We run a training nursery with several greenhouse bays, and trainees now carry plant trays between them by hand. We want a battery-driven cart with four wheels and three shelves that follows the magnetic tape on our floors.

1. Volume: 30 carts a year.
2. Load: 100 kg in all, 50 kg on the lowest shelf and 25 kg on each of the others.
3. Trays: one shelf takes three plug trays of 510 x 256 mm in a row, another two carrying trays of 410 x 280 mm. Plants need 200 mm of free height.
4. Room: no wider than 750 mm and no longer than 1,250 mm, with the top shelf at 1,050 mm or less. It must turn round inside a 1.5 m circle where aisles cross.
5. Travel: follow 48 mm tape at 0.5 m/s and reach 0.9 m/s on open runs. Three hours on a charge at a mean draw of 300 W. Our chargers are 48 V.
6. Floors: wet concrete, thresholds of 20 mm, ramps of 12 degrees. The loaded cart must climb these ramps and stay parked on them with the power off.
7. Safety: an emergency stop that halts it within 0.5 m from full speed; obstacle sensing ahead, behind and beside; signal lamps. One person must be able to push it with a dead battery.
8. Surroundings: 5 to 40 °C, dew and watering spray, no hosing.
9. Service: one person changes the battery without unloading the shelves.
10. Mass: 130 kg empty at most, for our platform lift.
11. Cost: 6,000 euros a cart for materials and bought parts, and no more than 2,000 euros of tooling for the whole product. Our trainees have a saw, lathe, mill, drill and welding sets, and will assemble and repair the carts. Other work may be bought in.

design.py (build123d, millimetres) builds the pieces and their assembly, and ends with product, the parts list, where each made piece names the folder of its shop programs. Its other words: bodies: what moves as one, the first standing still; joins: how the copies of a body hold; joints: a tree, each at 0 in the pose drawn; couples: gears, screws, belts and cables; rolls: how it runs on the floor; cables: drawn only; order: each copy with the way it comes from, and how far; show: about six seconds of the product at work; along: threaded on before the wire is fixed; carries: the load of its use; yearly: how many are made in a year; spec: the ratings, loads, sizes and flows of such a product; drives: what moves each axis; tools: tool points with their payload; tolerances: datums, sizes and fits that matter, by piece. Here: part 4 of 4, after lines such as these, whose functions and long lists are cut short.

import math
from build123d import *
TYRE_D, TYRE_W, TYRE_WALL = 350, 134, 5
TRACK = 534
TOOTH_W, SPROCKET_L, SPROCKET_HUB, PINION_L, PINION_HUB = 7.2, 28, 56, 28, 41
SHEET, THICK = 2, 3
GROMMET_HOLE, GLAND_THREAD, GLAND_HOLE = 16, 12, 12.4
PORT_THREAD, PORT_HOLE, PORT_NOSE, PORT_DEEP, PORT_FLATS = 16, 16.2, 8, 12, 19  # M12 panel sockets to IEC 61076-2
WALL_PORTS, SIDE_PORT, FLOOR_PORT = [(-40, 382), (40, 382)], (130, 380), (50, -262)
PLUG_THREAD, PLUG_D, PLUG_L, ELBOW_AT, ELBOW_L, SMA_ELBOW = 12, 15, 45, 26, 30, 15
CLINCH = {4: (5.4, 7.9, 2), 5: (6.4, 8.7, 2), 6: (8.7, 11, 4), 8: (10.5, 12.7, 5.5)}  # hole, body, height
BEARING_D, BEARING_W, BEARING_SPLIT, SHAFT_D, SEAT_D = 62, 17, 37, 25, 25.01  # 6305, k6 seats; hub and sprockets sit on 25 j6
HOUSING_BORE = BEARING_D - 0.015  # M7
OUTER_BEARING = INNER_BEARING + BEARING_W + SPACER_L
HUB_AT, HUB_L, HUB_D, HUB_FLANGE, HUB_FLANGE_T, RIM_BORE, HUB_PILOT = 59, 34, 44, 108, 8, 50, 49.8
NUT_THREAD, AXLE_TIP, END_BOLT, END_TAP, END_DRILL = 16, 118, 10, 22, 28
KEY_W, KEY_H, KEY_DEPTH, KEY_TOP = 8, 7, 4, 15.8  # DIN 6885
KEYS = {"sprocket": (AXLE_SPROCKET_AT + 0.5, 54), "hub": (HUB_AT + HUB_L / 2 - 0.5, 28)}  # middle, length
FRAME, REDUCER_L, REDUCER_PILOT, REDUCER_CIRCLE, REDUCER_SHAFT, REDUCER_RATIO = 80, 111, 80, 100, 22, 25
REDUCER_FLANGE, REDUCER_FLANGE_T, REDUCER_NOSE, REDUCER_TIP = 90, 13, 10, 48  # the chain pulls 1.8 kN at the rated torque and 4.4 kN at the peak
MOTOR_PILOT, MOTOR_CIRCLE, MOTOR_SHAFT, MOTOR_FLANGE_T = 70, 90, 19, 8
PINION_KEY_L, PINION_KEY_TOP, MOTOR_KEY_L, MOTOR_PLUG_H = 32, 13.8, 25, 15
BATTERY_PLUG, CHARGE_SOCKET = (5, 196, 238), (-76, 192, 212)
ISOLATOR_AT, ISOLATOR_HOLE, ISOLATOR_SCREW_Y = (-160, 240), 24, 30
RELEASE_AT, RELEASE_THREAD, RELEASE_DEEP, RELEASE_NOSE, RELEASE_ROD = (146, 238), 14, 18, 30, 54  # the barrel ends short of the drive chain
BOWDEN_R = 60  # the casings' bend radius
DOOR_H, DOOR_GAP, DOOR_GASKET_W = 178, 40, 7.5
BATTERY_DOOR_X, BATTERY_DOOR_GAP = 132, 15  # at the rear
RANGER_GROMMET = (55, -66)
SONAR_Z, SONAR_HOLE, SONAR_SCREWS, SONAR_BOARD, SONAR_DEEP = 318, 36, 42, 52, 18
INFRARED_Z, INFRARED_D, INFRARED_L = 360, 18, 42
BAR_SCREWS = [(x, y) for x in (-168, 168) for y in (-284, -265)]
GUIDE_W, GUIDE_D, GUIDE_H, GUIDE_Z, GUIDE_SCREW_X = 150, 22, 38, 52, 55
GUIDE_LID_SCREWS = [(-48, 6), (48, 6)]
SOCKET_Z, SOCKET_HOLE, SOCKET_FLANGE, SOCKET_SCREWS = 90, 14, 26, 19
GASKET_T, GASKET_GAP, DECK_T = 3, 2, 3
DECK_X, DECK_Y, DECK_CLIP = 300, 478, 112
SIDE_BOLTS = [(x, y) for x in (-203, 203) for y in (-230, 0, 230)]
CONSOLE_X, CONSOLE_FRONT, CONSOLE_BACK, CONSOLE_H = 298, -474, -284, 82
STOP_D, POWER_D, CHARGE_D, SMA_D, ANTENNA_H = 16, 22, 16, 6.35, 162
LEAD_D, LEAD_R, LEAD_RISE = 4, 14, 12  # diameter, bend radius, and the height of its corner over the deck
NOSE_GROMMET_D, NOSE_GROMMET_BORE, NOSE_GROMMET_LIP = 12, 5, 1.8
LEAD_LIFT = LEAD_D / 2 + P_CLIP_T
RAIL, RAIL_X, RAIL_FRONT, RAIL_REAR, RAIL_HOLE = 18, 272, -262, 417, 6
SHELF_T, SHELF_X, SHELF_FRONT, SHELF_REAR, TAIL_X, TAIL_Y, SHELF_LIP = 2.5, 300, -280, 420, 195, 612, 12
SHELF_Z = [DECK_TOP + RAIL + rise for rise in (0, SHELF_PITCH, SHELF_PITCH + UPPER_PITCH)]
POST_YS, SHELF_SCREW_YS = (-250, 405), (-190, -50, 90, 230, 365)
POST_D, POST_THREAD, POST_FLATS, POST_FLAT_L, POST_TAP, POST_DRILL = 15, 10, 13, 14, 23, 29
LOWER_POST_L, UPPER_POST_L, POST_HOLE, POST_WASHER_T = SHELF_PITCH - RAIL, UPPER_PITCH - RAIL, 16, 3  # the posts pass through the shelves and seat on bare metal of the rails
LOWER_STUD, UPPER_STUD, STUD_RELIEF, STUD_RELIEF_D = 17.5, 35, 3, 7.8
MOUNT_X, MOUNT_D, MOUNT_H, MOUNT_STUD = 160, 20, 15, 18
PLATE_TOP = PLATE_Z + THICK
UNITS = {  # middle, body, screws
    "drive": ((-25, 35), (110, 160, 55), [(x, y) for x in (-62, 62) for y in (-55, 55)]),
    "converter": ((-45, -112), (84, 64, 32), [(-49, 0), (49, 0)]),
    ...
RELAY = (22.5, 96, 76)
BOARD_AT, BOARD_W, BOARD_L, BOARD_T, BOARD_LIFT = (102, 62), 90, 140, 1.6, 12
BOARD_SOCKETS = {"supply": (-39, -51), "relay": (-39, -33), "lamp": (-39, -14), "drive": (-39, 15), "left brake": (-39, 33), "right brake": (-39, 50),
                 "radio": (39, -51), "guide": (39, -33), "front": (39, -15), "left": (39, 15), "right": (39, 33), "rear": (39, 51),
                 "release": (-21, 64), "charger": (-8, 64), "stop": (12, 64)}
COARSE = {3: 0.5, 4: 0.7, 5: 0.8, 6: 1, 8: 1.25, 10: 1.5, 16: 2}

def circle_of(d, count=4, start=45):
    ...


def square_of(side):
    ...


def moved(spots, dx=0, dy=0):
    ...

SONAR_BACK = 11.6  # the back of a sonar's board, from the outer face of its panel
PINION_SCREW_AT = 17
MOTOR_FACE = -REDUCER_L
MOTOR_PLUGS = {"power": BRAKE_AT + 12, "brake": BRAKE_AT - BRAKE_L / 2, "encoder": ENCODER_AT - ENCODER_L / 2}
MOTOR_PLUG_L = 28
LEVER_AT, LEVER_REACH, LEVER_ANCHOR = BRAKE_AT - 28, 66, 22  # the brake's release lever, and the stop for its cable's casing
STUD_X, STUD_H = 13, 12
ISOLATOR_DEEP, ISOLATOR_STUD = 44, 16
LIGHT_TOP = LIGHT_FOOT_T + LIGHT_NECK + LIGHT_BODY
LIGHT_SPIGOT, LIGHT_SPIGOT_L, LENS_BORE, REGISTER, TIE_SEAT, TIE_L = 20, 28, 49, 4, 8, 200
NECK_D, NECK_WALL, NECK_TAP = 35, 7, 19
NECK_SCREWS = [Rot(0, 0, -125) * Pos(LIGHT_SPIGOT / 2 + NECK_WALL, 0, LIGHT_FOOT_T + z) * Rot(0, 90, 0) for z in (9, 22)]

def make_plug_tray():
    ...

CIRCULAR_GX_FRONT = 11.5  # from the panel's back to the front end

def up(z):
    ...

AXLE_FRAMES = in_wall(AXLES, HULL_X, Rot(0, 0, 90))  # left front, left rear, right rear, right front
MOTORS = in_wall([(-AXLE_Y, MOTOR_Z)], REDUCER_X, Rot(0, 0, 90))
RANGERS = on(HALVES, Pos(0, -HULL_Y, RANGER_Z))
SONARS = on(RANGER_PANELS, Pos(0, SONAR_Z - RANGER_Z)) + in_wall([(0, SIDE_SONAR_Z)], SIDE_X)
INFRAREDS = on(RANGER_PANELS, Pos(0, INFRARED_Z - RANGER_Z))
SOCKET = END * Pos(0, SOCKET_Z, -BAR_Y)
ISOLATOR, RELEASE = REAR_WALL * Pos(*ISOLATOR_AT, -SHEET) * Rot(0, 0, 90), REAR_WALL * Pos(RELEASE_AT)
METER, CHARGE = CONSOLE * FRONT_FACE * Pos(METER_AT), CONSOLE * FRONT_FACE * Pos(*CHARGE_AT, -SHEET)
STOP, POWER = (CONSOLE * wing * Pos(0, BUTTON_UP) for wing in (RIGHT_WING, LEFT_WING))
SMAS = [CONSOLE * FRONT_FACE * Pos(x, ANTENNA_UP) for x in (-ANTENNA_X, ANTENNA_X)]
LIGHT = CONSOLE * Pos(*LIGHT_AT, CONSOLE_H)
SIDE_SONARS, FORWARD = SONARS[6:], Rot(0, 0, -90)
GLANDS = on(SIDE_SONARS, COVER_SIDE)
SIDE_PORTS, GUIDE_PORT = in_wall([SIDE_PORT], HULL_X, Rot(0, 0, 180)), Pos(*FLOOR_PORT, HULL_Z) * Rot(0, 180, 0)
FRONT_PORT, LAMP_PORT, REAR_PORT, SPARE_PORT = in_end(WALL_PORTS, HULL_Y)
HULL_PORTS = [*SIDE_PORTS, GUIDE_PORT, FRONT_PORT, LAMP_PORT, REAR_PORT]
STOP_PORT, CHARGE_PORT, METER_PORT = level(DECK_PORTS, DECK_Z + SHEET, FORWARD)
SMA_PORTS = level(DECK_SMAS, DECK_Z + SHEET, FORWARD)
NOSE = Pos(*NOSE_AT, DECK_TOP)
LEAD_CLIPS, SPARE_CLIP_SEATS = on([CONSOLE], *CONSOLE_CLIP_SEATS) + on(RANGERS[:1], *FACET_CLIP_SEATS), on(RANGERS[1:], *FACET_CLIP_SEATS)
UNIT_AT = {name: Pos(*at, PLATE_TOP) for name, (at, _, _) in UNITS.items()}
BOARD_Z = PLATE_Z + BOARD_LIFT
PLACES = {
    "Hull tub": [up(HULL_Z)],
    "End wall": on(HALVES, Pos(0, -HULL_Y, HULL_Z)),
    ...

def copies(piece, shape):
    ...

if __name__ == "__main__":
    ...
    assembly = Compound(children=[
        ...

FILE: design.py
        *copies("Plug tray", make_plug_tray()),  # Plug tray
    ])


# The product

def named(piece, *numbers):
    return [f"{piece}-{k}" for k in numbers or range(1, len(PLACES[piece]) + 1)]


def share(piece, k, parts):
    """The copies of a piece that belong to unit k of so many like units."""
    each = len(PLACES[piece]) // parts
    return named(piece)[k * each:(k + 1) * each]


def thread(male, d, start, end, pitch=None):
    return {"male": male, "d": d, "pitch": pitch or COARSE[d], "from": list(start), "to": list(end)}


def axial(male, d, z0, z1, pitch=None, spots=((0, 0),)):
    return [thread(male, d, (*spot, z0), (*spot, z1), pitch) for spot in spots]


def made(name, material, finish, **more):
    return {name: {"folder": name.lower().replace(" ", "_"), "material": material, "finish": finish, **more}}


def bought(name, what, material, finish, grams, threads=None, **more):
    return {name: {"bought": what, "material": material, "finish": finish, "grams": grams, **({"threads": threads} if threads else {}), **more}}


def standard(what, *names, finish="zinc steel"):
    return {name: {"bought": what, "finish": finish} for name in names}


def panel_socket(name, kind):
    return bought(name, f"circular connector {kind}, panel, rear mount, with pigtail", "brass, nickel plated", "nickel", 20, axial(True, PORT_THREAD, 0, PORT_NOSE, 1.5) + axial(False, PLUG_THREAD, PORT_NOSE, 0, 1))


def cable_plug(name, kind, form="angled"):
    return bought(name, f"circular cable plug {kind}, {form}, moulded on its lead", "TPU", "black plastic", 14, axial(True, PLUG_THREAD, 1, PORT_NOSE, 1))


def clinch_nut(name):
    return bought(name, "self-clinching nut M8, hole 10.5, steel", "zinc steel", "zinc steel", 3.6, axial(False, 8, CLINCH[8][2], -0.9))


def door_standoff(name, length, grams):
    return bought(name, f"male-female hexagon standoff M4 x {length} + 8, 7 across flats, steel", "zinc steel", "zinc steel", grams, axial(True, 4, -1, -8) + axial(False, 4, length, length - 10))


def flange_bolt(name, d, length, grams, finish="zinc steel"):
    return bought(name, f"hex flange bolt M{d} x {length}, class 8.8, zinc plated, DIN 6921", "steel, class 8.8", finish, grams, axial(True, d, -2 * COARSE[d], -length))


HULL_STEEL = "structural steel S355"
STEEL, ALLOY, TURNING, BAR, BILLET = "mild steel S235", "aluminium 5052-H32", "free-cutting steel 11SMnPb30", "aluminium 6063-T6", "aluminium 6061-T6"
BLACK, SLATE, OLIVE = "#1d1d20 paint", "#3c3f47 paint", "#626650 paint"
WHEEL = "pneumatic wheel 145/70-6, 350 x 134, knobby tyre on a pressed steel rim, 4 holes on 90, 120 kg"
REDUCER = "planetary reducer 80 mm with a 90 square flange, two stages, 25:1, 110 N m, 176 N m peak, output in tapered roller bearings for 5500 N radial"
BALL_BEARING = "deep groove ball bearing 6305-2RS, 25 x 62 x 17"
MOTOR = "brushless servo motor 80 mm, 48 V 750 W 3000 rpm 2.4 N m, with spring brake 24 V 1 N m with release lever, and encoder 2500 lines"
BATTERY = "lithium iron phosphate battery pack 48 V 30 Ah, with protection board, thermistor, charge socket with fuse and blocking diode, 120 A plug, two handles and hold-down ledges"
ISOLATING = "battery isolator switch 48 V 150 A with key and face seal"
RELEASING = "twist-lock pull handle for two Bowden cables, M14 x 1 bush, sealed, with signal switch"
SONAR = "ultrasonic range sensor 24 V 1 W, electrostatic transducer 36 mm, RS-485, with input for an infrared switch"
INFRARED = "infrared proximity sensor M18, 24 V 0.5 W, with nut"
METERING = "digital volt and ampere panel meter, supply 48 V 0.5 W, for a 75 mV shunt, two rows of four digits"
STOPPING = "emergency stop button 16 mm, 30 mm head, twist release, 2 NC"
CHARGING = "GX aviation connector, 16 mm panel socket, 3 pins, 125 V, 7 A"
POWERING = "panel push button 22 mm, latching, flush, 5 A, lit 48 V"
STACK = "LED stack light 55 mm, 24 V 5 W, red, amber and green, on a round foot"
GLAND = "cable gland M12 x 1.5, cable 3.5 to 7 mm, nylon, IP68"
COUPLING = "M12 flange socket with angled plug, 4 pins"
SIGNAL, METERED, CHARGED = "M12 A, 5 pins, 60 V, 4 A", "M12 B, 5 pins, 60 V, 4 A", "M12 T, 4 pins, 63 V, 12 A"  # coded, so that no plug fits a neighbour

PIECES = {
    **made("Hull tub", HULL_STEEL, BLACK), **made("End wall", HULL_STEEL, BLACK), **made("Wall doubler", HULL_STEEL, BLACK),
    **made("Motor rib", HULL_STEEL, BLACK), **made("Axle rib", HULL_STEEL, BLACK),
    **made("Cross member", STEEL, BLACK), **made("Battery tray", STEEL, BLACK), **made("Battery stop", STEEL, BLACK),
    **made("Battery pad", "foam", "black foam"), **made("Deck gasket", "foam", "black foam"), **made("Door gasket", "foam", "black foam"), **made("Hatch gasket", "foam", "black foam"),
    **made("Service door", ALLOY, BLACK), **made("Sign", "ASA", "#6cc24f plastic"), **made("Battery door", ALLOY, BLACK), **made("Battery door gasket", "foam", "black foam"),
    **made("Sonar cover", "PA12", "black plastic"), **made("Sonar gasket", "foam", "black foam"),
    **made("Bearing housing", BILLET, "aluminium"), **made("Stub axle", "steel C45", "zinc steel"),
    **made("Axle spacer", TURNING, "zinc steel"), **made("Axle collar", TURNING, "zinc steel"), **made("Sprocket spacer", TURNING, "zinc steel"), **made("Wheel hub", "steel C45", "zinc steel"),
    **made("Pillar", HULL_STEEL, BLACK), **made("Motor plate", STEEL, "zinc steel"), **made("Jack bar", BILLET, "aluminium"),
    **made("Tensioner", HULL_STEEL, "zinc steel"), **made("Tensioner slide", ALLOY, BLACK), **made("Chain shoe", "HDPE", "white plastic"), **made("Chain guard", ALLOY, "aluminium"),
    **made("Ranger housing", ALLOY, BLACK), **made("Ranger floor", ALLOY, BLACK), **made("Side ranger bracket", ALLOY, BLACK), **made("Sensor bar", ALLOY, BLACK),
    **made("Electronics plate", ALLOY, "aluminium"), **made("Controller board", "FR4", "green plastic"),
    **made("Deck", ALLOY, SLATE), **made("Console", ALLOY, SLATE), **made("Console cleat", BAR, "aluminium"), **made("Meter bezel", ALLOY, BLACK), **made("Meter pane", "acrylic", "clear"),
    **made("Hatch lid", ALLOY, OLIVE), **made("Bottom shelf", ALLOY, OLIVE), **made("Shelf", ALLOY, OLIVE), **made("Shelf rail", BAR, OLIVE),
    **made("Deck rail", BAR, OLIVE, threads=axial(False, POST_THREAD, RAIL, 0, spots=[(0, y) for y in POST_YS])),
    **made("Lower post", TURNING, BLACK, threads=axial(True, POST_THREAD, -STUD_RELIEF, -LOWER_STUD) + axial(False, POST_THREAD, LOWER_POST_L, LOWER_POST_L - POST_TAP)),
    **made("Upper post", TURNING, BLACK, threads=axial(True, POST_THREAD, -STUD_RELIEF, -UPPER_STUD) + axial(False, POST_THREAD, UPPER_POST_L, UPPER_POST_L - POST_TAP)),

    **bought("Tyre", WHEEL, "rubber", "black rubber", 2300),
    **bought("Rim", WHEEL, STEEL, "#c6c9ce paint", 1150),
    **bought("Tyre valve", WHEEL, "rubber", "black rubber", 12),
    **bought("Bearing outer ring", BALL_BEARING, "bearing steel 100Cr6", "steel", 165),
    **bought("Bearing inner ring", BALL_BEARING, "bearing steel 100Cr6", "steel", 65),
    **bought("Circlip", "bore circlip DIN 472 62 x 2, groove 65 x 2.15", "spring steel", "blackened spring steel", 11),
    **bought("Shaft seal", "rotary shaft seal 35 x 62 x 7, type AS, nbr", "rubber NBR", "black rubber", 28),
    **bought("Sprocket key", "square-ended parallel key DIN6885 B 8 x 7 x 54, steel C45", "steel C45", "bright steel", 24),
    **bought("Hub key", "parallel key DIN6885 A 8 x 7 x 28, steel C45", "steel C45", "bright steel", 12),
    **bought("Pinion key", "parallel key DIN6885 A 6 x 6 x 32, steel C45", "steel C45", "bright steel", 9),
    **bought("Motor key", "parallel key DIN6885 A 6 x 6 x 25, steel C45", "steel C45", "bright steel", 7),
    **bought("Drive sprocket", "sprocket 08B-1, 28 teeth, hardened, bore 25, keyway 8", "steel C45", "blackened steel", 830),
    **bought("Axle sprocket", "sprocket 08B-1, 20 teeth, hardened, bore 25, keyway 8", "steel C45", "blackened steel", 560),
    **bought("Pinion", "sprocket 08B-1, 14 teeth, hardened, bore 22, keyway 6", "steel C45", "blackened steel", 255,
             [thread(False, 6, (PINION_HUB / 2, 0, PINION_SCREW_AT), (PINION_KEY_TOP, 0, PINION_SCREW_AT))]),
    **bought("Axle chain", "roller chain 08B-1, simplex, 94 pitches", "steel", "grey steel", 835),
    **bought("Drive chain", "roller chain 08B-1, simplex, 44 pitches", "steel", "grey steel", 390),
    **bought("Reducer case", REDUCER, "steel", "grey steel", 2100, axial(False, 6, 0, -REDUCER_FLANGE_T, spots=circle_of(REDUCER_CIRCLE)) + axial(False, 5, MOTOR_FACE, MOTOR_FACE + 15, spots=circle_of(MOTOR_CIRCLE))),
    **bought("Reducer output", REDUCER, "steel", "steel", 700),
    **bought("Reducer input", REDUCER, "steel", "steel", 300),
    **bought("Motor stator", MOTOR, "aluminium", "black paint", 2000),
    **bought("Motor rotor", MOTOR, "steel", "steel", 750),
    **bought("Motor brake", MOTOR, "steel", "dark grey paint", 550),
    **bought("Motor encoder", MOTOR, "PA6-GF30", "black plastic", 150),
    **bought("Battery", BATTERY, "ABS V0", "#2a5caa plastic", 14000),
    **bought("Battery plug", BATTERY, "PC", "red plastic", 90),
    **bought("Isolator", ISOLATING, "PA6-GF30", "black plastic", 190, axial(False, 5, 0, -10, spots=[(-ISOLATOR_SCREW_Y, 0), (ISOLATOR_SCREW_Y, 0)])),
    **bought("Isolator key", ISOLATING, "PA6", "red plastic", 10),
    **bought("Brake release body", RELEASING, "steel", "zinc steel", 60, axial(True, RELEASE_THREAD, 0, RELEASE_NOSE, 1) + axial(True, 6, RELEASE_ROD - 12, RELEASE_ROD)),
    **bought("Brake release nut", RELEASING, "steel", "zinc steel", 5, axial(False, RELEASE_THREAD, 0, 4, 1)),
    **bought("Brake release handle", RELEASING, "PA6", "yellow plastic", 12, axial(False, 6, 0, 12)),
    **bought("Servo drive", "two-channel servo motor driver 48 V, 2 x 25 A, 2 x 60 A peak, CAN, with quick-stop input", "aluminium", "#30343a paint", 1100),
    **bought("Converter", "DC-DC converter 48 V to 24 V, 120 W, common minus, with input fuse and remote on", "aluminium", "aluminium", 300),
    **bought("Contactor", "DC contactor 48 V 150 A with precharge and mirror contact, coil 24 V 3 W", "PBT-GF30", "black plastic", 260),
    **bought("Main fuse", "fuse holder with slow fuse 58 V 60 A", "PBT-GF30", "dark grey plastic", 70),
    **bought("Shunt", "current shunt 100 A 75 mV in a case", "PBT-GF30", "grey plastic", 110),
    **bought("Radio", "data radio and Wi-Fi gateway 24 V 3 W, RS-485, two SMA sockets", "aluminium", "#2f6fb0 paint", 160),
    **bought("DIN rail", "top-hat rail 35 x 7.5, EN 60715, 56 long", "steel", "zinc steel", 18),
    **bought("Safety relay", "safety relay 24 V 4 W, two channels, 2 NO 6 A and 2 NO off-delayed 0.7 s, monitored reset", "PA6 V0", "yellow plastic", 190),
    **bought("Rubber mount", "rubber buffer mount 20 x 15 M6, stud and tapped hole", "rubber", "black rubber", 17, axial(True, 6, 0, -MOUNT_STUD) + axial(False, 6, MOUNT_H, MOUNT_H - 8)),
    **bought("Gland body", GLAND, "PA6", "black plastic", 2, axial(True, GLAND_THREAD, 1, -7, 1.5)),
    **bought("Gland seal", GLAND, "rubber", "black rubber", 0.6),
    **bought("Gland dome nut", GLAND, "PA6", "black plastic", 1.3),
    **bought("Gland locknut", GLAND, "PA6", "black plastic", 1, axial(False, GLAND_THREAD, -2, -7, 1.5)),
    **panel_socket("Signal socket", SIGNAL), **panel_socket("Meter socket", METERED), **panel_socket("Charge socket", CHARGED),
    **cable_plug("Angled plug", SIGNAL), **cable_plug("Straight plug", SIGNAL, "straight"), **cable_plug("Meter plug", METERED), **cable_plug("Charge plug", CHARGED),
    **bought("Panel socket nut", "panel nut M16 x 1.5, 19 across flats", "brass, nickel plated", "nickel", 3, axial(False, PORT_THREAD, 0, 3, 1.5)),
    **bought("Blanking plug", "blanking plug M16 x 1.5, nylon", "PA6", "black plastic", 2.5, axial(True, PORT_THREAD, 0, -8, 1.5)),
    **bought("Blanking plug nut", "locknut M16 x 1.5, nylon, 22 across flats", "PA6", "black plastic", 1.5, axial(False, PORT_THREAD, 0, 5, 1.5)),
    **bought("Sign tape", "double-sided acrylic foam tape 19 x 0.8", "foam", "grey foam", 4),
    **bought("Grommet", "slit rubber grommet for a 16 mm hole, 16 x 12, 2 mm panel", "rubber", "black rubber", 1.44, flexible=True),
    **bought("Nose grommet", "slit rubber grommet for an 8 mm hole, 8 x 5, 3 mm panel", "rubber EPDM", "black rubber", 0.5, flexible=True),
    **bought("Lead clip", "nylon P-clip 4 mm, 10 wide, M4, black", "PA6", "black plastic", 0.55, flexible=True),
    **bought("Sonar transducer", SONAR, "stainless steel 304", "#a97f45 paint", 9),
    **bought("Sonar board", SONAR, "FR4", "green plastic", 22, axial(False, 3, -SHEET, -SONAR_BACK, spots=square_of(SONAR_SCREWS))),
    **bought("Infrared sensor", INFRARED, "ABS", "black plastic", 22, axial(True, INFRARED_D, 0, -INFRARED_L, 1)),
    **bought("Infrared nut", INFRARED, "PA6", "black plastic", 2, axial(False, INFRARED_D, 0, 4, 1)),
    **bought("Guide sensor", "magnetic guide sensor 24 V 2 W, Hall array, 1 mm resolution, CAN, IP67", "aluminium", "black paint", 230,
             axial(False, 4, 0, 10, spots=[(-GUIDE_SCREW_X, 0), (GUIDE_SCREW_X, 0)]) + [thread(False, 3, (x, GUIDE_H / 2, z), (x, GUIDE_H / 2 - 8, z)) for x, z in GUIDE_LID_SCREWS]),
    **bought("Sensor socket", COUPLING, "brass, nickel plated", "nickel", 20),
    **bought("Sensor plug", COUPLING, "TPU", "black plastic", 10),
    **bought("Meter", METERING, "ABS", "black plastic", 35),
    **bought("Meter display", METERING, "acrylic", "#d5d3d6 plastic", 8),
    **bought("Emergency stop body", STOPPING, "PA6", "black plastic", 5, axial(True, STOP_D, -9.5, -0.5, 1)),
    **bought("Emergency stop head", STOPPING, "PA6", "#c0262e plastic", 6),
    **bought("Emergency stop nut", STOPPING, "PA6", "grey plastic", 1.5, axial(False, STOP_D, -5.9, -2, 1)),
    **bought("Emergency stop contacts", STOPPING, "PA6", "grey plastic", 5),
    **bought("Power button", POWERING, "stainless steel 304", "#e4e5e8 paint", 30, axial(True, POWER_D, -0.5, -16, 1)),
    **bought("Power button nut", POWERING, "stainless steel 304", "stainless steel", 4, axial(False, POWER_D, 0, 3, 1)),
    **bought("Charge port shell", CHARGING, "zinc alloy, nickel plated", "nickel", 9.6, axial(True, CHARGE_D, 0, CIRCULAR_GX_FRONT, 1)),
    **bought("Charge port insert", CHARGING, "phenolic", "black plastic", 1.2),
    **bought("Charge port pins", CHARGING, "brass, silver plated", "brass", 1.36),
    **bought("Charge port nut", CHARGING, "brass, nickel plated", "nickel", 1.4, axial(False, CHARGE_D, 2, 4, 1)),
    **bought("SMA socket", "SMA bulkhead socket 1/4-36, rear mount, with pigtail", "brass", "brass", 5, axial(True, SMA_D, -1, 9, 0.706)),
    **bought("SMA nut", "panel nut 1/4-36, 11 across flats", "brass", "brass", 1.5, axial(False, SMA_D, 0, 2.5, 0.706)),
    **bought("SMA plug", "SMA angled plug 1/4-36, on its pigtail", "brass", "brass", 5, axial(False, SMA_D, 4, 9, 0.706)),
    **bought("Socket cap", "SMA dust cap 1/4-36", "PP", "red plastic", 0.4, axial(False, SMA_D, 3, 9, 0.706)),
    **bought("Antenna", "hinged whip antenna 433 MHz, SMA plug", "TPU", "black plastic", 20, axial(False, SMA_D, 2.5, 9, 0.706)),
    **bought("Stack light foot", STACK, "ABS", "black plastic", 30, [thread(False, 4, (screw * up(-NECK_WALL)).position, (screw * up(-NECK_TAP)).position) for screw in NECK_SCREWS]),
    **bought("Stack light body", STACK, "ABS", "#dedcd0 plastic", 160, axial(False, 4, LIGHT_TOP - REGISTER - 1, LIGHT_TOP - 20)),
    **bought("Stack light tie screw", STACK, "steel", "zinc steel", 20, axial(True, 4, 20 - TIE_L, -TIE_L)),
    **bought("Stack light ring", STACK, "ABS", "chrome", 4),
    **bought("Green lens", STACK, "PC", "#0b7d72 plastic", 45),
    **bought("Amber lens", STACK, "PC", "#d06a10 plastic", 45),
    **bought("Red lens", STACK, "PC", "#b5121f plastic", 45),
    **bought("Stack light cap", STACK, "ABS", "#dedcd0 plastic", 15),
    **bought("Carrying tray", "plant carrying tray 410 x 280 x 28", "PP", "#9f86d2 plastic", 260, prop=True),
    **bought("Plug tray", "seedling plug tray, 128 cells", "PS", "#35363a plastic", 150, prop=True),

    **standard("FOOT 30x18", "Shelf pad", finish="black rubber"), **standard("NYLON M4", "Door washer", finish="black plastic"), **standard("NYLON M3", "Sonar cover washer", finish="black plastic"),
    **standard("CLINCH M4", "Wall nut", "Plate nut", "Console nut", "Clip nut"), **standard("CLINCH M5", "Bracket nut", "Guard nut"), **standard("CLINCH M6", "Hull nut", "Battery stop nut"),
    **standard("STANDOFF M3x12", "Board standoff"), **standard("STANDOFF M4x21", "Hatch standoff"), **standard("STUD M5x30", "Shelf stud", finish=OLIVE),
    **clinch_nut("Housing nut"), **clinch_nut("Tensioner nut"),
    **standard("ISO4762 M3x30", "Sonar cover screw"), **standard("ISO4762 M5x12", "Shelf screw"), **standard("ISO4762 M6x12", "Battery stop screw"), **standard("ISO4762 M8x25", "Wheel stud, thread lock"),
    **standard("ISO4762 M6x16", "Reducer screw"), **standard("ISO4762 M5x20", "Motor screw", "Jack bar screw"),
    **standard("ISO4026 M6x8", "Pinion set screw"), **standard("ISO4017 M6x25", "Jack screw, thread lock"),
    **standard("ISO7380 M3x6", "Sonar screw", "Guide sensor lid screw"), **standard("ISO7380 M3x10", "Board screw", "Socket screw", "Bezel screw"),
    **standard("ISO7380 M4x8", "Console screw"), **standard("ISO7380 M4x12", "Stack light screw"), **standard("ISO7380 M4x16", "Stack light neck screw"),
    **standard("ISO7380 M4x10", "Unit screw", "Door screw", "Cleat screw", "Ranger housing screw", "Guide sensor screw"),
    **standard("ISO7380 M4x10", "Clip screw", finish="black zinc steel"), **standard("ISO7089 M4", "Clip washer", finish="black zinc steel"),
    **standard("ISO7380 M5x10", "Guard screw"), **standard("ISO7380 M5x20", "Shoe screw, thread lock"),
    **standard("ISO7380 M5x12", "Isolator screw", "Bracket screw"),
    **standard("ISO7380 M6x10", "Mount screw"), **standard("ISO7380 M6x12", "Sensor bar screw"), **standard("ISO7380 M6x16", "Deck screw"),
    **standard("ISO4032 M3", "Socket nut", "Bezel nut"),
    **flange_bolt("Housing screw", 8, 25, 19), **flange_bolt("Motor plate bolt", 8, 20, 17), **flange_bolt("Tensioner bolt", 8, 25, 19),
    **flange_bolt("End bolt, thread lock", END_BOLT, 20, 27), **flange_bolt("Post bolt", POST_THREAD, 40, 38, "black paint"),
    **bought("Hub lock nut", "flange lock nut M16 with nylon insert, class 8, zinc plated, DIN 6926", "steel, class 8", "zinc steel", 52, axial(False, NUT_THREAD, 0, 20)),
    **bought("Wheel nut", "serrated flange nut M8, class 8, zinc plated, DIN 6923", "steel, class 8", "zinc steel", 8, axial(False, 8, 0, 8)),
    **bought("End washer", "large washer 10.5 x 40 x 2.5", "steel", "zinc steel", 23),
    **bought("Gasket washer", "spacer washer 6.4 x 12 x 2", "steel", "zinc steel", 1.3),
    **bought("Rivet nut", "blind rivet nut M6, flat head, sheet 0.5-3, steel", "zinc steel", "zinc steel", 4.28, axial(False, 6, -7.5, -14)),
    **door_standoff("Door standoff", DOOR_GAP, 13), **door_standoff("Battery door standoff", BATTERY_DOOR_GAP, 5),
    **bought("Hatch screw", "self-sealing countersunk screw M4 x 10, DIN 965 head 7.5, hexagon socket", "stainless steel 304", "stainless steel", 1.1, axial(True, 4, -SHELF_T, -10)),
    **bought("Shelf stud nut", "serrated flange nut M5, class 8, zinc plated, DIN 6923", "steel, class 8", "zinc steel", 2, axial(False, 5, 0, 5)),
    **bought("Post washer", "spacer washer 10.5 x 15 x 3", "steel", "zinc steel", 2),
}

WHEEL_NAMES = ("left front wheel", "left rear wheel", "right rear wheel", "right front wheel")
SIDE_NAMES, END_NAMES = ("left", "right"), ("front", "rear")
ON_AXLE = ("Stub axle", "Bearing inner ring", "Axle spacer", "Axle collar", "Sprocket key", "Hub key", "Axle sprocket", "End washer", "End bolt, thread lock", "Wheel hub",
           "Hub lock nut", "Wheel stud, thread lock", "Wheel nut", "Rim", "Tyre valve", "Tyre")
BODIES = {"frame": named("Hull tub")}
for k, wheel in enumerate(WHEEL_NAMES):
    BODIES[wheel] = [copy for piece in ON_AXLE for copy in share(piece, k, 4)] + share("Sprocket spacer" if k % 2 else "Drive sprocket", k // 2, 2)
for k, side in enumerate(SIDE_NAMES, 1):
    BODIES[f"{side} pinion"] = [f"{piece}-{k}" for piece in ("Reducer output", "Pinion", "Pinion key", "Pinion set screw")]
    BODIES[f"{side} rotor"] = [f"{piece}-{k}" for piece in ("Motor rotor", "Motor key", "Reducer input")]


def joined(how, copies, hosts):
    """Joins the copies to their hosts, in equal shares."""
    return [[copy, hosts[k * len(hosts) // len(copies)], how] for k, copy in enumerate(copies)]


TUB, RIBS, HULL_NUTS, SHELVES = named("Hull tub"), named("Motor rib") + named("Axle rib"), named("Hull nut"), named("Bottom shelf") + named("Shelf")
LIP_NUTS = HULL_NUTS[len(SIDE_BOLTS):-len(BAR_SCREWS)]
TUB_NUTS = [nut for nut in HULL_NUTS if nut not in LIP_NUTS]
JOINS = [
    # MIG on the hull, in full seams round the end walls and stitches elsewhere; TIG on the ranger housings. Clinch nuts and standoffs are swaged into their sheet
    *joined("weld", named("End wall") + named("Wall doubler") + RIBS + named("Cross member") + named("Battery tray"), TUB),
    *joined("weld", RIBS, 2 * named("Wall doubler")),
    *joined("weld", named("Pillar"), named("Wall doubler")),  # in a jig, before the doubler goes into the tub
    *joined("weld", named("Ranger floor"), named("Ranger housing")),
    *joined("press", TUB_NUTS + named("Battery stop nut"), TUB),
    *joined("press", LIP_NUTS, named("End wall")),
    *joined("press", named("Wall nut"), named("End wall")),
    *joined("press", named("Housing nut"), named("Wall doubler")),
    *joined("press", named("Tensioner nut"), named("Tensioner")),
    *joined("press", named("Shelf stud"), named("Bottom shelf")),
    *joined("press", named("Plate nut") + named("Board standoff"), named("Electronics plate")),
    *joined("press", named("Bracket nut"), named("Side ranger bracket")),
    *joined("press", named("Guard nut"), named("Chain guard")),
    *joined("press", named("Hatch standoff"), named("Deck")),
    *joined("press", named("Console nut"), named("Console")),
    *joined("press", named("Clip nut"), named("Console") + named("Ranger housing")),
    *joined("crimp", named("Rivet nut"), named("Cross member")),
    *joined("press", named("Bearing outer ring"), named("Bearing housing")),
    *joined("press", named("Bearing inner ring"), named("Stub axle")),
    *joined("press", named("Shaft seal"), named("Bearing housing")),
    *joined("crimp", named("Charge port insert"), named("Charge port shell")),  # as sold: a bayonet lug holds it
    *joined("press", named("Battery plug"), named("Battery")),  # its sprung contacts hold it, and a hand pulls it out
    *joined("snap", named("Circlip"), named("Bearing housing")),  # set with pliers
    *joined("snap", named("Grommet"), named("Ranger floor", 1)),
    *joined("snap", named("Nose grommet"), named("Deck")),
    *joined("snap", named("Safety relay"), named("DIN rail")),
    *joined("glue", named("Meter display"), named("Meter")),  # as sold: soldered to the meter's board
    # the foam pieces, the pads and the tape are self-adhesive
    *joined("glue", named("Battery pad"), named("Battery stop")),
    *joined("glue", named("Sonar gasket"), named("Side ranger bracket")),
    *joined("glue", named("Deck gasket"), TUB),
    *joined("glue", named("Door gasket") + named("Battery door gasket"), named("End wall")),
    *joined("glue", named("Hatch gasket") + named("Shelf pad"), named("Deck")),
    *joined("glue", named("Sign tape"), named("Service door", 1)),
    *joined("glue", named("Sign tape"), named("Sign")),
    *joined("rests", named("Carrying tray"), [SHELVES[0], SHELVES[0], SHELVES[2]]),
    *joined("rests", named("Plug tray"), SHELVES[1:2]),
]


def hinge(name, frame):
    return {"name": name, "type": "hinge", "on": "frame", "moves": name, "at": list(frame.position), "axis": [1, 0, 0]}


JOINTS = [hinge(name, frame) for name, frame in zip(WHEEL_NAMES, AXLE_FRAMES)]
COUPLES, DRIVES = [], []
for k, side in enumerate(SIDE_NAMES):
    driven, chained, n = *WHEEL_NAMES[2 * k:2 * k + 2], k + 1
    JOINTS += [hinge(f"{side} pinion", MOTORS[k] * up(-10)), hinge(f"{side} rotor", MOTORS[k] * up(MOTOR_FACE - 10))]
    COUPLES += [
        {"follows": chained, "drive": driven, "between": named("Axle sprocket", 2 * n, 2 * n - 1), "belt": f"Axle chain-{n}"},
        {"follows": f"{side} pinion", "drive": driven, "between": [f"Pinion-{n}", f"Drive sprocket-{n}"], "belt": f"Drive chain-{n}"},
        {"follows": f"{side} rotor", "drive": f"{side} pinion", "ratio": REDUCER_RATIO, "between": [f"Reducer input-{n}", f"Reducer output-{n}"], "unit": True},
    ]
    # 2.4 N m x 50 x 0.85, shared by the side's two wheels; the driver limits the peak and ramps at 0.5 m/s2; 3000 rpm / 50 gives 1.1 m/s.
    # No sensor covers the shelves' tails, so the driver holds reverse to 0.3 m/s and turns on the spot to 25 degrees a second.
    DRIVES.append({"joint": driven, "by": [f"Motor stator-{n}", f"Motor rotor-{n}"], "rated": 100, "peak": 250, "speed": 360, "brake": True})


# Order of assembly. The hull is bored and coated after its welds, with the threads masked. The bearing housings go on warm.
# The screws of the axle and motor units, the tensioners' bolts and the posts (15 N m) are set with medium thread lock.
# Each end bolt is held by a socket and tightened by turning its axle from outside. The posts' ends and their seats on the rails are masked, so no paint lies in those joints.

def put(copies, travel, way=(0, 0, 1), then=None):
    """Steps for copies that come in along way, in their own frames; then is a further move, in the product's."""
    steps = {}
    for copy in named(copies) if isinstance(copies, str) else copies:
        piece, _, k = copy.rpartition("-")
        place = PLACES[piece][int(k) - 1]
        steps.setdefault(tuple(round(v, 4) + 0 for v in (place * Pos(way)).position - place.position), []).append(copy)
    if then:
        return [{"put": these, "path": [[travel * v for v in w], list(then)]} for w, these in steps.items()]
    return [{"put": these, "from": list(w), "travel": travel} for w, these in steps.items()]


def aside(name, first, steps, way, travel=0):
    """Builds a group on the bench, and puts it in; without a travel, way is a path."""
    return [{"group": name, "steps": [{"put": first}, *steps]}, {"put": [f"@{name}"], **({"from": list(way), "travel": travel} if travel else {"path": way})}]


BACK, ABOVE, BELOW, LIFT = (0, 0, -1), (0, 0, 1), (0, 0, -1), (0, 0, 330)
ORDER = [{"put": TUB}, *put(TUB_NUTS, 12)]
for k, side in enumerate(SIDE_NAMES):
    ORDER += aside(f"{side} doubler", share("Wall doubler", k, 2), put(share("Pillar", k, 2), 10, BACK) + put(share("Housing nut", k, 2), 12), ABOVE, 310)
ORDER += [*put(RIBS, 40, (1, 0, 0)), *put("Battery tray", 30, (0, 0, 1), (0, 560, 0)), *put("Battery stop nut", 12), *put("Cross member", 160)]
for k, end in enumerate(END_NAMES):
    ORDER += aside(f"{end} wall", share("End wall", k, 2), put(LIP_NUTS[3 * k:3 * k + 3] + share("Wall nut", k, 2), 12), (0, 2 * k - 1, 0), 40)
ORDER += [*put("Rivet nut", 20), *put(named("Signal socket")[:len(HULL_PORTS)], 15, BACK), *put(named("Panel socket nut")[:len(HULL_PORTS)], 15), *put("Blanking plug", 20), *put("Blanking plug nut", 15)]
for k in range(4):
    outward = (1 if k < 2 else -1, 0, 0)
    rings = list(zip(share("Bearing outer ring", k, 4), share("Bearing inner ring", k, 4)))
    ORDER += aside(f"axle {k + 1}", share("Stub axle", k, 4), [
        *put(rings[1], 130, BACK), *put(share("Axle spacer", k, 4), 115, BACK), *put(rings[0], 95, BACK), *put(share("Bearing housing", k, 4), 140, BACK),
        *put(share("Circlip", k, 4), 75), *put(share("Shaft seal", k, 4), 70)], outward, 110)
ORDER += [
    *put("Housing screw", 30), *put("Axle collar", 70, BACK), *put("Sprocket key", 260), *put("Drive sprocket", 60), *put("Sprocket spacer", 60, BACK),
    *put("Axle sprocket", 35), *put("End washer", 15), *put("End bolt, thread lock", 30),  # tightened to 30 N m
    *put("Isolator", 15, BACK, LIFT), *put("Isolator screw", 20), {**put("Isolator key", 30)[0], "turn": {"at": list(ISOLATOR.position), "axis": [0, 1, 0], "angle": 90}},
    {"put": named("Brake release body"), "path": [[0, -65, 0], [140, 0, 0], list(LIFT)]}, *put("Brake release nut", 60), *put("Brake release handle", 20),
]
for k, side in enumerate(SIDE_NAMES):
    mine = {piece: share(piece, k, 2) for piece in PLACES}
    ORDER += aside(f"{side} tensioner", mine["Tensioner"], put(mine["Chain shoe"], 20, (0, 1, 0)) + put(mine["Shoe screw, thread lock"], 30) + put(mine["Tensioner nut"], 12), ABOVE, 320)
    ORDER += [*put(mine["Tensioner slide"], 20), *put(mine["Tensioner bolt"], 35), {"put": mine["Axle chain"], "in_place": "wound"}]  # laid on open and closed with its connecting link
    ORDER += aside(f"{side} guard", mine["Chain guard"], put(mine["Guard nut"], 15), [[100 * (2 * k - 1), 0, 0], [0, -500, 0]]) + put(mine["Guard screw"], 20)
ORDER += [*put(named("Battery") + named("Battery plug"), 560, (0, 1, 0)), *aside("battery stop", named("Battery stop"), put("Battery pad", 15), (0, 1, 0), 160), *put("Battery stop screw", 20)]
for k, side in enumerate(SIDE_NAMES):
    mine = {piece: share(piece, k, 2) for piece in PLACES}
    ORDER += aside(f"{side} motor", mine["Reducer case"] + mine["Reducer output"] + mine["Reducer input"], [
        *put(mine["Pinion key"], 70), *put(mine["Motor plate"], 45), *put(mine["Reducer screw"], 40), *put(mine["Pinion"], 40, BACK), *put(mine["Pinion set screw"], 50),
        *put(mine["Jack bar"], 20), *put(mine["Jack bar screw"], 30), *put(mine["Jack screw, thread lock"], 25),
        *aside(f"{side} servo", mine["Motor stator"] + mine["Motor rotor"] + mine["Motor brake"] + mine["Motor encoder"], put(mine["Motor key"], 60), (2 * k - 1, 0, 0), 45),
        *put(mine["Motor screw"], 170)], ABOVE, 170)
ORDER += [
    *put("Motor plate bolt", 30), {"put": named("Drive chain"), "in_place": "wound"},  # closed with its connecting link, and tensioned by the jack screws
    *put("Rubber mount", 140),
    *aside("electrics", named("Electronics plate"), [
        *put("Plate nut", 10), *put("Board standoff", 20, BACK),
        *[step for piece in ("Servo drive", "Converter", "Contactor", "Main fuse", "Shunt", "Radio", "DIN rail", "Unit screw", "Safety relay", "Controller board", "Board screw") for step in put(piece, 90)]],
        ABOVE, 130),
    *put("Mount screw", 120),
    *aside("guide", named("Sensor bar"), [
        *put("Guide sensor", 20), *put("Guide sensor screw", 60), *put("Guide sensor lid screw", 20), *put(named("Sensor socket") + named("Sensor plug"), 25), *put("Socket screw", 30), *put("Socket nut", 50)], BELOW, 30),
    *put("Sensor bar screw", 20), *put(named("Angled plug", 3), 15), *put("Straight plug", 15),
    *put(named("Door standoff") + named("Battery door standoff"), 20), *put(named("Door gasket") + named("Battery door gasket"), 50), *put(named("Service door") + named("Battery door"), 50, BACK),
    *put("Door washer", 10), *put("Door screw", 20), *put("Sign tape", 10), *put("Sign", 10),
]
for k, end in enumerate(END_NAMES):
    three = slice(3 * k, 3 * k + 3)
    ORDER += aside(f"{end} rangers", share("Ranger housing", k, 2), [
        *put(share("Ranger floor", k, 2), 15, BELOW), *put(share("Clip nut", k + 1, 3), 10), *(put("Grommet", 15) if end == "front" else []),
        *put(named("Sonar transducer")[three] + named("Sonar board")[three], 20, BACK, (0, 0, 110)), *put(named("Sonar screw")[12 * k:12 * k + 12], 15),
        *put(named("Infrared sensor")[three], 50), *put(named("Infrared nut")[three], 45)], (0, 2 * k - 1, 0), 130)
ORDER += [*put("Ranger housing screw", 20), *put("Hub key", 30)]
for k in range(4):
    ORDER += aside(f"hub {k + 1}", share("Wheel hub", k, 4), put(share("Wheel stud, thread lock", k, 4), 30), (1 if k < 2 else -1, 0, 0), 65)
ORDER += [*put("Hub lock nut", 35)]  # tightened to 80 N m
side_rangers = [step for k, side in enumerate(SIDE_NAMES) for step in aside(f"{side} ranger", share("Side ranger bracket", k, 2), [
    *put(share("Bracket nut", k, 2), 15), *put(share("Sonar gasket", k, 2), 15), *put(named("Sonar transducer", 7 + k) + named("Sonar board", 7 + k), 40, BACK), *put(named("Sonar screw")[24 + 4 * k:28 + 4 * k], 15),
    *aside(f"{side} cover", share("Sonar cover", k, 2), put([f"Gland {part}-{k + 1}" for part in ("body", "seal", "dome nut")], 20) + put(share("Gland locknut", k, 2), 15, BACK), (2 * k - 1, 0, 0), 30),
    *put(share("Sonar cover washer", k, 2), 10), *put(share("Sonar cover screw", k, 2), 35)], BELOW, 20)]

DECK_SOCKETS = named("Signal socket")[len(HULL_PORTS):] + named("Charge socket") + named("Meter socket") + named("SMA socket", 3, 4)
ORDER += [
    *put("Deck gasket", 20), *put("Gasket washer", 20),
    *aside("deck", named("Deck"), [
        *put("Hatch standoff", 25, BACK), *put("Hatch gasket", 25), *put(DECK_SOCKETS, 15, BACK), *put(named("Panel socket nut")[len(HULL_PORTS):] + named("SMA nut", 3, 4), 15),
        *put("Console cleat", 15), *put("Cleat screw", 20), *side_rangers, *put("Bracket screw", 20)], ABOVE, 100),
    *put(named("Angled plug", 1, 2, 4) + named("Charge plug") + named("Meter plug") + named("SMA plug"), 15),
    *put("Deck screw", 25),
    *aside("console", named("Console"), [
        *put(named("Console nut") + share("Clip nut", 0, 3), 10), *put(named("Meter") + named("Meter display"), 30, BACK), *put("Meter pane", 15), *put("Meter bezel", 15), *put("Bezel screw", 20), *put("Bezel nut", 25),
        *put(named("Emergency stop body") + named("Emergency stop head"), 40), *put("Emergency stop nut", 15, BACK), *put("Emergency stop contacts", 15, BACK),
        *put(named("Charge port shell") + named("Charge port insert") + named("Charge port pins"), 25, BACK), *put("Charge port nut", 20), *put("Power button", 35), *put("Power button nut", 35),
        *put(named("SMA socket", 1, 2), 20, BACK), *put(named("SMA nut", 1, 2), 20), *put("Socket cap", 15), *put("Antenna", 15), *put("Stack light foot", 20), *put("Stack light screw", 20),
        *put([copy for piece in ("Stack light body", "Stack light ring", "Green lens", "Amber lens", "Red lens", "Stack light cap", "Stack light tie screw") for copy in named(piece)], 40),
        *put("Stack light neck screw", 25)], ABOVE, 40),
    *put("Console screw", 15), *put("Nose grommet", 15, (0, -1, 0)), *put("Lead clip", 15), *put("Clip washer", 10), *put("Clip screw", 20),
    {"put": named("Deck rail"), "from": list(ABOVE), "travel": 20}, *put("Shelf pad", 20, BACK),
    *aside("bottom shelf", named("Bottom shelf"), put("Shelf stud", 35, BACK), ABOVE, 35),
    *[step for side in (-1, 1) for step in put([nut for nut, place in zip(named("Shelf stud nut"), PLACES["Shelf stud nut"]) if side * place.position.X > 0], 15, then=(150 * side, 0, 0))],
    *[{"put": share("Rim", k, 4) + share("Tyre", k, 4) + share("Tyre valve", k, 4), "from": [1 if k < 2 else -1, 0, 0], "travel": 130} for k in range(4)], *put("Wheel nut", 70),
    *put("Hatch lid", 25, BACK), *put("Hatch screw", 20), *put("Lower post", 30), *put(named("Carrying tray", 1, 2), 260),
]
for k, (fixing, trays) in enumerate(((put("Upper post", 50), named("Plug tray")), (put("Post washer", 10) + put("Post bolt", 50), named("Carrying tray", 3)))):
    ORDER += [{"put": share("Shelf rail", k, 2), "from": list(ABOVE), "travel": 20}, *put(share("Shelf", k, 2), 20), *put(share("Shelf screw", k, 2), 20), *fixing, *put(trays, 260)]


# 48 V rail, battery, 40 A lasting and 110 A for seconds, 10 mm2: battery plus - main fuse - isolator - contactor - servo drive; servo drive - shunt - battery minus.
# 48 V charge, 5 A: charge port - the battery's charge socket, whose diode keeps the port's pins dead. The charger's plug bridges the port's third pin to minus.
# 24 V rail, converter (fed ahead of the contactor, switched on by the power button), 2.2 A behind the controller's 3 A fuse: safety relay, radio, sensors and stack light.
# Stop loop: each of the safety relay's two channels runs through one contact of the emergency stop and one of the controller's run relay. That relay drops on a fault of
# sensors, tape, radio or CAN, on the controller's watchdog, and by wire while the charger is plugged in or the brake release is pulled.
# When the loop opens, the safety relay's instant contacts open the servo drive's quick-stop input, and the motors stop the cart at 2 m/s2 (0.2 g, 0.55 s from full speed), or in reverse at 0.5 m/s2 (0.6 s from 0.3 m/s).
# 24 V safe rail, the relay's delayed contacts, 1.2 A: contactor coil and both brakes. It falls 0.7 s later: the drives lose their supply and the brakes close.
# If the supply itself fails, the brakes close at once with 50 N m a side, about 0.27 g; the loaded cart lifts an axle at 0.32 g backward and 0.65 g forward. They hold it on 15 degrees.
# Releasing the button starts nothing: only on a new start by radio does the controller pulse +24 V through the contactor's mirror contact into the relay's reset.
# The pull handle at the rear lifts both brakes by Bowden cables, with no current, for pushing the cart.
# 5 V, 0.2 A and 3.3 V, 0.15 A: made and used on the controller board.
# Motors: one channel of the servo drive each, 19 A rated, 55 A peak, by the power cable; encoders: to the same channel by the encoder cable.
# Brakes, 0.5 A each, and three lamps, 0.07 A each: low-side switches of the controller. Servo drive and guide sensor: CAN. Radio: an RS-485 port of its own.
# Sonars: RS-485, four branches; each infrared sensor plugs into the sonar under it. Meter: the shunt's sense leads, and plus from the power button, behind the converter's fuse.
# Every lead that leaves the hull or crosses the deck parts at a panel socket, and the stack light's lead, once out of the console's two clips, has slack to set the console down in front of the cart.

def cable(d, finish, *points, bend=None):
    """A cable along straight runs, with its corners rounded."""
    points = [Vector(p) for p in points]
    ways = [(b - a).normalized() for a, b in zip(points, points[1:])]
    through = [(points[0], ways[0])]
    for corner, before, after in zip(points[1:], ways, ways[1:]):
        reach = (bend or 3.6 * d) * math.tan(math.radians(before.get_angle(after) / 2))
        through += [(corner - before * reach, before), (corner + after * reach, after)]
    through.append((points[-1], ways[-1]))
    kept = [step for k, step in enumerate(through) if not 0 < k < len(through) - 1 or min((step[0] - through[k - 1][0]).length, (step[0] - through[-1][0]).length) > 1]
    return {"d": d, "finish": finish, "through": [["frame", [round(v, 2) for v in p], [round(v, 3) for v in w]] for p, w in kept]}


def spot(frame, x=0, y=0, z=0):
    return (frame * Pos(x, y, z)).position


def on_unit(name, x, y, z):
    return spot(UNIT_AT[name], x, y, z)


def into_socket(name, height):
    """The last corner above a socket of the controller, and the plug in it."""
    (x, y), = moved([BOARD_SOCKETS[name]], *BOARD_AT)
    return [(x, y, height), (x, y, BOARD_Z + BOARD_T + 7)]


def behind(port, run=16):
    """The pigtail of a panel socket."""
    return [spot(port, z=-PORT_DEEP), spot(port, z=-PORT_DEEP - run)]


def elbow(port, run=16, at=ELBOW_AT, length=ELBOW_L):
    """The last corner before an angled plug, and its end."""
    return [spot(port, length + run, 0, at), spot(port, length, 0, at)]


def straight(port, run=16):
    return [spot(port, z=PLUG_L + run), spot(port, z=PLUG_L)]


def out_of_console(frame, depth, run=18):
    return [spot(frame, z=-depth), spot(frame, z=-depth - run)]


def bowden(k, *by):
    """The casing from the pull handle to one brake, and the bare wire on to its lever."""
    start, anchor = [spot(RELEASE, 0, 6 * k - 3, -RELEASE_DEEP - run) for run in (0, 20)], [spot(MOTORS[k], -LEVER_REACH, -LEVER_ANCHOR - run, LEVER_AT) for run in (40, 0)]
    return [cable(5, DARK, *start, *by, *anchor, bend=BOWDEN_R), cable(1.5, "steel", spot(MOTORS[k], -LEVER_REACH, 4 - LEVER_ANCHOR, LEVER_AT), spot(MOTORS[k], -LEVER_REACH, -3, LEVER_AT))]


def motor_lead(k, plug):
    return [spot(MOTORS[k], FRAME / 2 + MOTOR_PLUG_H / 2, -MOTOR_PLUG_L / 2 - run, MOTOR_PLUGS[plug]) for run in (0, 24)]


def drive_plug(k, x):
    return [on_unit("drive", x, (2 * k - 1) * (78 + run), 63) for run in (24, 0)]


def ranger_cables(k):
    """Infrared leads and bus links inside one ranger housing."""
    sonars, infrareds = SONARS[3 * k:3 * k + 3], INFRAREDS[3 * k:3 * k + 3]
    leads = [cable(3, "black rubber", spot(eye, z=-INFRARED_L), spot(eye, z=-INFRARED_L - 12), spot(ear, z=-INFRARED_L - 12), spot(ear, z=-SONAR_DEEP)) for eye, ear in zip(infrareds, sonars)]
    return leads + [cable(3, "grey plastic", spot(sonars[1 + s], -12 * s, 0, -SONAR_DEEP), spot(sonars[1 + s], -12 * s, 0, -SONAR_DEEP - 20),
                          spot(sonars[1], 14 * s, 0, -SONAR_DEEP - 20), spot(sonars[1], 14 * s, 0, -SONAR_DEEP)) for s in (-1, 1)]


def ranger_trunk(k, port, socket, *by):
    sonar = SONARS[3 * k + 1]
    return [cable(4, GREY, spot(sonar, -7, 0, -SONAR_DEEP), spot(sonar, -7, 0, -SONAR_DEEP - 20), *straight(port)), cable(4, GREY, *behind(port), *by, *into_socket(socket, TRUNK_Z))]


def side_trunk(k, socket, *by):
    return [cable(4, GREY, spot(SIDE_SONARS[k], 8, 0, -SONAR_DEEP - 1), spot(GLANDS[k], z=-12), spot(GLANDS[k], z=32), *elbow(SIDE_PORTS[k], 12)),
            cable(4, GREY, *behind(SIDE_PORTS[k]), *by, *into_socket(socket, SIDE_PORT[1]))]


def lamp_lead():
    """Round the light's foot, down the console's face, through the nose, back under the deck, down the housing's corner and up through its floor."""
    back, front, wall, _ = (spot(clip, z=LEAD_LIFT) for clip in LEAD_CLIPS)
    brow = CONSOLE_FRONT + CONSOLE_H - LEAD_LIFT * math.tan(math.radians(22.5))
    under_deck, under_floor = spot(NOSE, z=-DECK_T - NOSE_GROMMET_LIP - LEAD_R), spot(RANGERS[0], *RANGER_GROMMET, -LEAD_R)
    on_top = [(x, y, front.Z) for x, y in ((212, -340), (212, back.Y), (88, back.Y), (88, -345), (front.X, -365), (front.X, brow))]
    return cable(LEAD_D, DARK, spot(LIGHT, 33, -8, LEAD_LIFT), *on_top, spot(NOSE, z=LEAD_RISE), under_deck, (wall.X, wall.Y, under_deck.Z), (wall.X, wall.Y, under_floor.Z), under_floor,
                 (54, -377, 310), (40, -376, 345), *straight(LAMP_PORT), bend=LEAD_R)


RED, DARK, GREY, ORANGE, GREEN = "red rubber", "black rubber", "grey plastic", "orange rubber", "green rubber"
TRUNK_Z = WALL_PORTS[0][1]
LUG_Z, STUD_Z = PLATE_TOP + 16, PLATE_TOP + UNITS["contactor"][1][2] + STUD_H / 2
UNDER_Z, CROSSING_Z = 254, 271  # under the cross members, and over the battery


def isolator_stud(x):
    return [spot(ISOLATOR, x, 0, -ISOLATOR_DEEP - ISOLATOR_STUD - run) for run in (-4, 24)]


CABLES = [
    cable(6.5, RED, spot(Pos(BATTERY_PLUG), -30), (-56, 196, 238), (-62, 194, 282), (-120, 166, LUG_Z), on_unit("fuse", 0, 36, 16)),
    cable(6.5, RED, *isolator_stud(12), (138, 190, UNDER_Z), (138, 90, UNDER_Z), (138, 12, CROSSING_Z), (-130, 12, CROSSING_Z), (-130, 12, LUG_Z), on_unit("fuse", -10, -36, 16)),
    cable(6.5, RED, *isolator_stud(-12), (149, 186, UNDER_Z), (149, 70, UNDER_Z), (149, -12, CROSSING_Z), (-143, -12, CROSSING_Z), (-143, -12, STUD_Z), on_unit("contactor", -STUD_X, 5, STUD_Z - PLATE_TOP)),
    cable(6.5, RED, on_unit("contactor", STUD_X + 5, 0, STUD_Z - PLATE_TOP), (-68, -72, STUD_Z), on_unit("drive", -43, -80, STUD_Z - PLATE_TOP)),
    cable(6.5, DARK, spot(Pos(BATTERY_PLUG), 30), (70, 196, 238), (76, 190, 290), (60, 141, LUG_Z + 6), on_unit("shunt", 32, 0, 16)),
    cable(6.5, DARK, on_unit("shunt", -32, 0, 16), (-68, 141, LUG_Z), on_unit("drive", -43, 80, 16)),
    cable(3, RED, on_unit("contactor", -STUD_X, -5, STUD_Z - PLATE_TOP), (-143, -132, 356), (-76, -132, 356), on_unit("converter", -31, -20, 32)),
    cable(3, DARK, on_unit("shunt", -24, 0, 24), (-29, 141, 384), (-96, 110, 384), (-96, -90, 384), (-64, -132, 364), on_unit("converter", -19, -20, 32)),
    cable(4, RED, on_unit("converter", 30, 20, 32), (-15, -92, 386), *into_socket("supply", 386)),
    cable(5, GREY, on_unit("rail", 0, RELAY[1] / 2, 58), (42, -30, PLATE_TOP + 58), *into_socket("relay", PLATE_TOP + 58)),
    cable(4, "yellow rubber", on_unit("rail", 5, RELAY[1] / 2, 72), (47, -36, PLATE_TOP + 72), (100, 0, 374), *into_socket("stop", 374)),
    cable(4, "yellow rubber", on_unit("rail", -5, RELAY[1] / 2, 30), (37, -20, PLATE_TOP + 30), on_unit("drive", 55, -40, 30)),
    cable(5, DARK, on_unit("rail", 0, -RELAY[1] / 2, 40), (42, -176, PLATE_TOP + 40), (-130, -176, 330), on_unit("contactor", 0, -25, 22)),
    cable(4, GREY, on_unit("drive", 55, 42, 44), *into_socket("drive", PLATE_TOP + 44)),
    cable(4, GREY, on_unit("radio", 20, 28, 24), (132, -64, 360), *into_socket("radio", 360)),
    cable(9, ORANGE, *motor_lead(0, "power"), (-56, -132, 382), *drive_plug(0, -31)),
    cable(9, ORANGE, *motor_lead(1, "power"), (20, 166, 372), *drive_plug(1, 15)),
    cable(6, GREEN, *motor_lead(0, "encoder"), (-80, -140, 394), *drive_plug(0, 10)),
    cable(6, GREEN, *motor_lead(1, "encoder"), (70, 172, 384), *drive_plug(1, 38)),
    cable(4, DARK, *motor_lead(0, "brake"), (-66, -160, 397), *into_socket("left brake", 397)),
    cable(4, DARK, *motor_lead(1, "brake"), *into_socket("right brake", 366)),
    *bowden(0, (-112, 170, 236), (-104, 60, 246)), *bowden(1, (-108, 180, 252), (-108, 100, 254), (-108, 28, 280), (106, 28, 280), (106, 100, 254)),
    cable(3, GREY, spot(RELEASE, -7, 0, -12), (-118, 300, 238), (-104, 300, 290), (-60, 292, 372), (60, 200, 394), *into_socket("release", 394)),
    cable(5, "yellow rubber", *out_of_console(STOP, 32, 12), *elbow(STOP_PORT, 30)),
    cable(5, "yellow rubber", *behind(STOP_PORT, 23), (-90, -240, 380), (42, -190, 372), on_unit("rail", 0, -RELAY[1] / 2, 72)),
    cable(5, RED, *out_of_console(CHARGE, 11), (-75, -396, 416), *elbow(CHARGE_PORT)),
    cable(5, RED, *behind(CHARGE_PORT, 24), (-120, -240, 394), (-160, -150, 394), (-165, 90, 380), (-90, 174, 344), (-84, 176, 270), (-76, 226, 254), (-76, 226, 212), spot(Pos(CHARGE_SOCKET), 0, 7)),
    cable(3, GREY, *behind(CHARGE_PORT, 11), (-72, -250, 390), (0, -200, 401), (94, 60, 401), *into_socket("charger", 388)),
    cable(5, GREY, *out_of_console(METER, 21), *elbow(METER_PORT, 20)),
    cable(4, GREY, *behind(METER_PORT, 15), (-15, -200, 388), (5, 141, 396), on_unit("shunt", 10, 0, 24)),
    cable(4, DARK, *behind(METER_PORT, 15), (-32, -200, 382), (-40, -132, 376), on_unit("converter", 5, -20, 32)),
    cable(3, RED, spot(POWER, -6, 0, -26), spot(POWER, -6, 0, -40), (150, -384, 440), spot(METER, 18, 0, -38), spot(METER, 18, 0, -21)),
    cable(3, "brown plastic", *out_of_console(SMAS[0], 12), (15, -360, 456), *elbow(SMA_PORTS[0], 16, SMA_ELBOW, SMA_ELBOW)),
    cable(3, "brown plastic", *out_of_console(SMAS[1], 12), *elbow(SMA_PORTS[1], 16, SMA_ELBOW, SMA_ELBOW)),
    cable(3, "brown plastic", *behind(SMA_PORTS[0], 13), (20, -250, 392), (94, -168, 392), (94, -168, 316), on_unit("radio", -18, -38, 13.5)),
    cable(3, "brown plastic", *behind(SMA_PORTS[1], 11), (116, -168, 386), (116, -168, 316), on_unit("radio", 4, -38, 13.5)),
    lamp_lead(),
    cable(4, DARK, *behind(LAMP_PORT), (72, -170, TRUNK_Z), *into_socket("lamp", TRUNK_Z)),
    cable(4.5, "white plastic", spot(SOCKET, -7.5, 0, 15), spot(SOCKET, -30, 0, 15), spot(SOCKET, -30, GUIDE_Z + GUIDE_H / 2 - SOCKET_Z, 15)),
    cable(4, GREY, spot(SOCKET, z=-12), (0, -276, SOCKET_Z), *elbow(GUIDE_PORT)),
    cable(4, GREY, *behind(GUIDE_PORT, 30), (70, -220, 245), (76, -176, 278), (76, -176, 366), (150, -60, 366), *into_socket("guide", 366)),
    *ranger_cables(0), *ranger_cables(1), *ranger_trunk(0, FRONT_PORT, "front", (85, -200, TRUNK_Z)), *ranger_trunk(1, REAR_PORT, "rear"),
    *side_trunk(0, "left"), *side_trunk(1, "right", (-120, 10, 390)),
]

LOADS = (50, 25, 25)  # kg on each shelf
product = {
    "name": "Greenhouse transport cart, four-wheel skid-steer robot",
    "yearly": 30,
    "pieces": PIECES,
    "bodies": BODIES,
    "joins": JOINS,
    "joints": JOINTS,
    "couples": COUPLES,
    "drives": DRIVES,
    "rolls": {"along": [0, -1, 0], "wheels": [[wheel, tyre] for wheel, tyre in zip(WHEEL_NAMES, named("Tyre"))]},  # it also steers and spins, by skidding
    "tools": [{"on": shelf, "at": [0, 70, z + SHELF_T], "payload_kg": kg} for shelf, z, kg in zip(SHELVES, SHELF_Z, LOADS)],
    "carries": [{"on": [shelf] + named("Hatch lid") * (shelf == SHELVES[0]), "newtons": 10 * kg} for shelf, kg in zip(SHELVES, LOADS)],
    "tolerances": {
        "Stub axle": {"general": "ISO 2768-mK", "features": [
            {"at": [SEAT_D / 2, 0, OUTER_BEARING], "size": [-0.008, 0.005], "ra": 0.8},
            *[{"at": [-SHAFT_D / 2, 0, middle], "size": [-0.004, 0.009], "ra": 0.8} for middle, _ in KEYS.values()],  # j6
            *[{"at": [SHAFT_D / 2 - KEY_DEPTH / 2, side * KEY_W / 2, middle], "place": 0.02} for middle, _ in KEYS.values() for side in (-1, 1)]]},  # the keys are fitted to N9
        "Bearing housing": {"general": "ISO 2768-mK", "features": [{"at": [HOUSING_BORE / 2, 0, OUTER_BEARING], "size": [-0.015, 0.015], "ra": 1.6}]},
        "Wheel hub": {"general": "ISO 2768-mK", "features": [{"at": [-SHAFT_D / 2, 0, HUB_L / 2], "size": "H7"}]},  # keyway broached to JS9
    },
    "cables": CABLES,
    "order": ORDER,
    "show": [{"light": True, "seconds": 0.4}, {"move": {"roll": 1100}, "seconds": 2.2}, {"light": True, "seconds": 0.4}, {"move": {"roll": 0}, "seconds": 3.7}],
    "spec": {"grams": 100000, "size": [TRACK + TYRE_W, DECK_Y + TAIL_Y, None], "volts": 48, "watts": 300, "run_hours": 3},
}
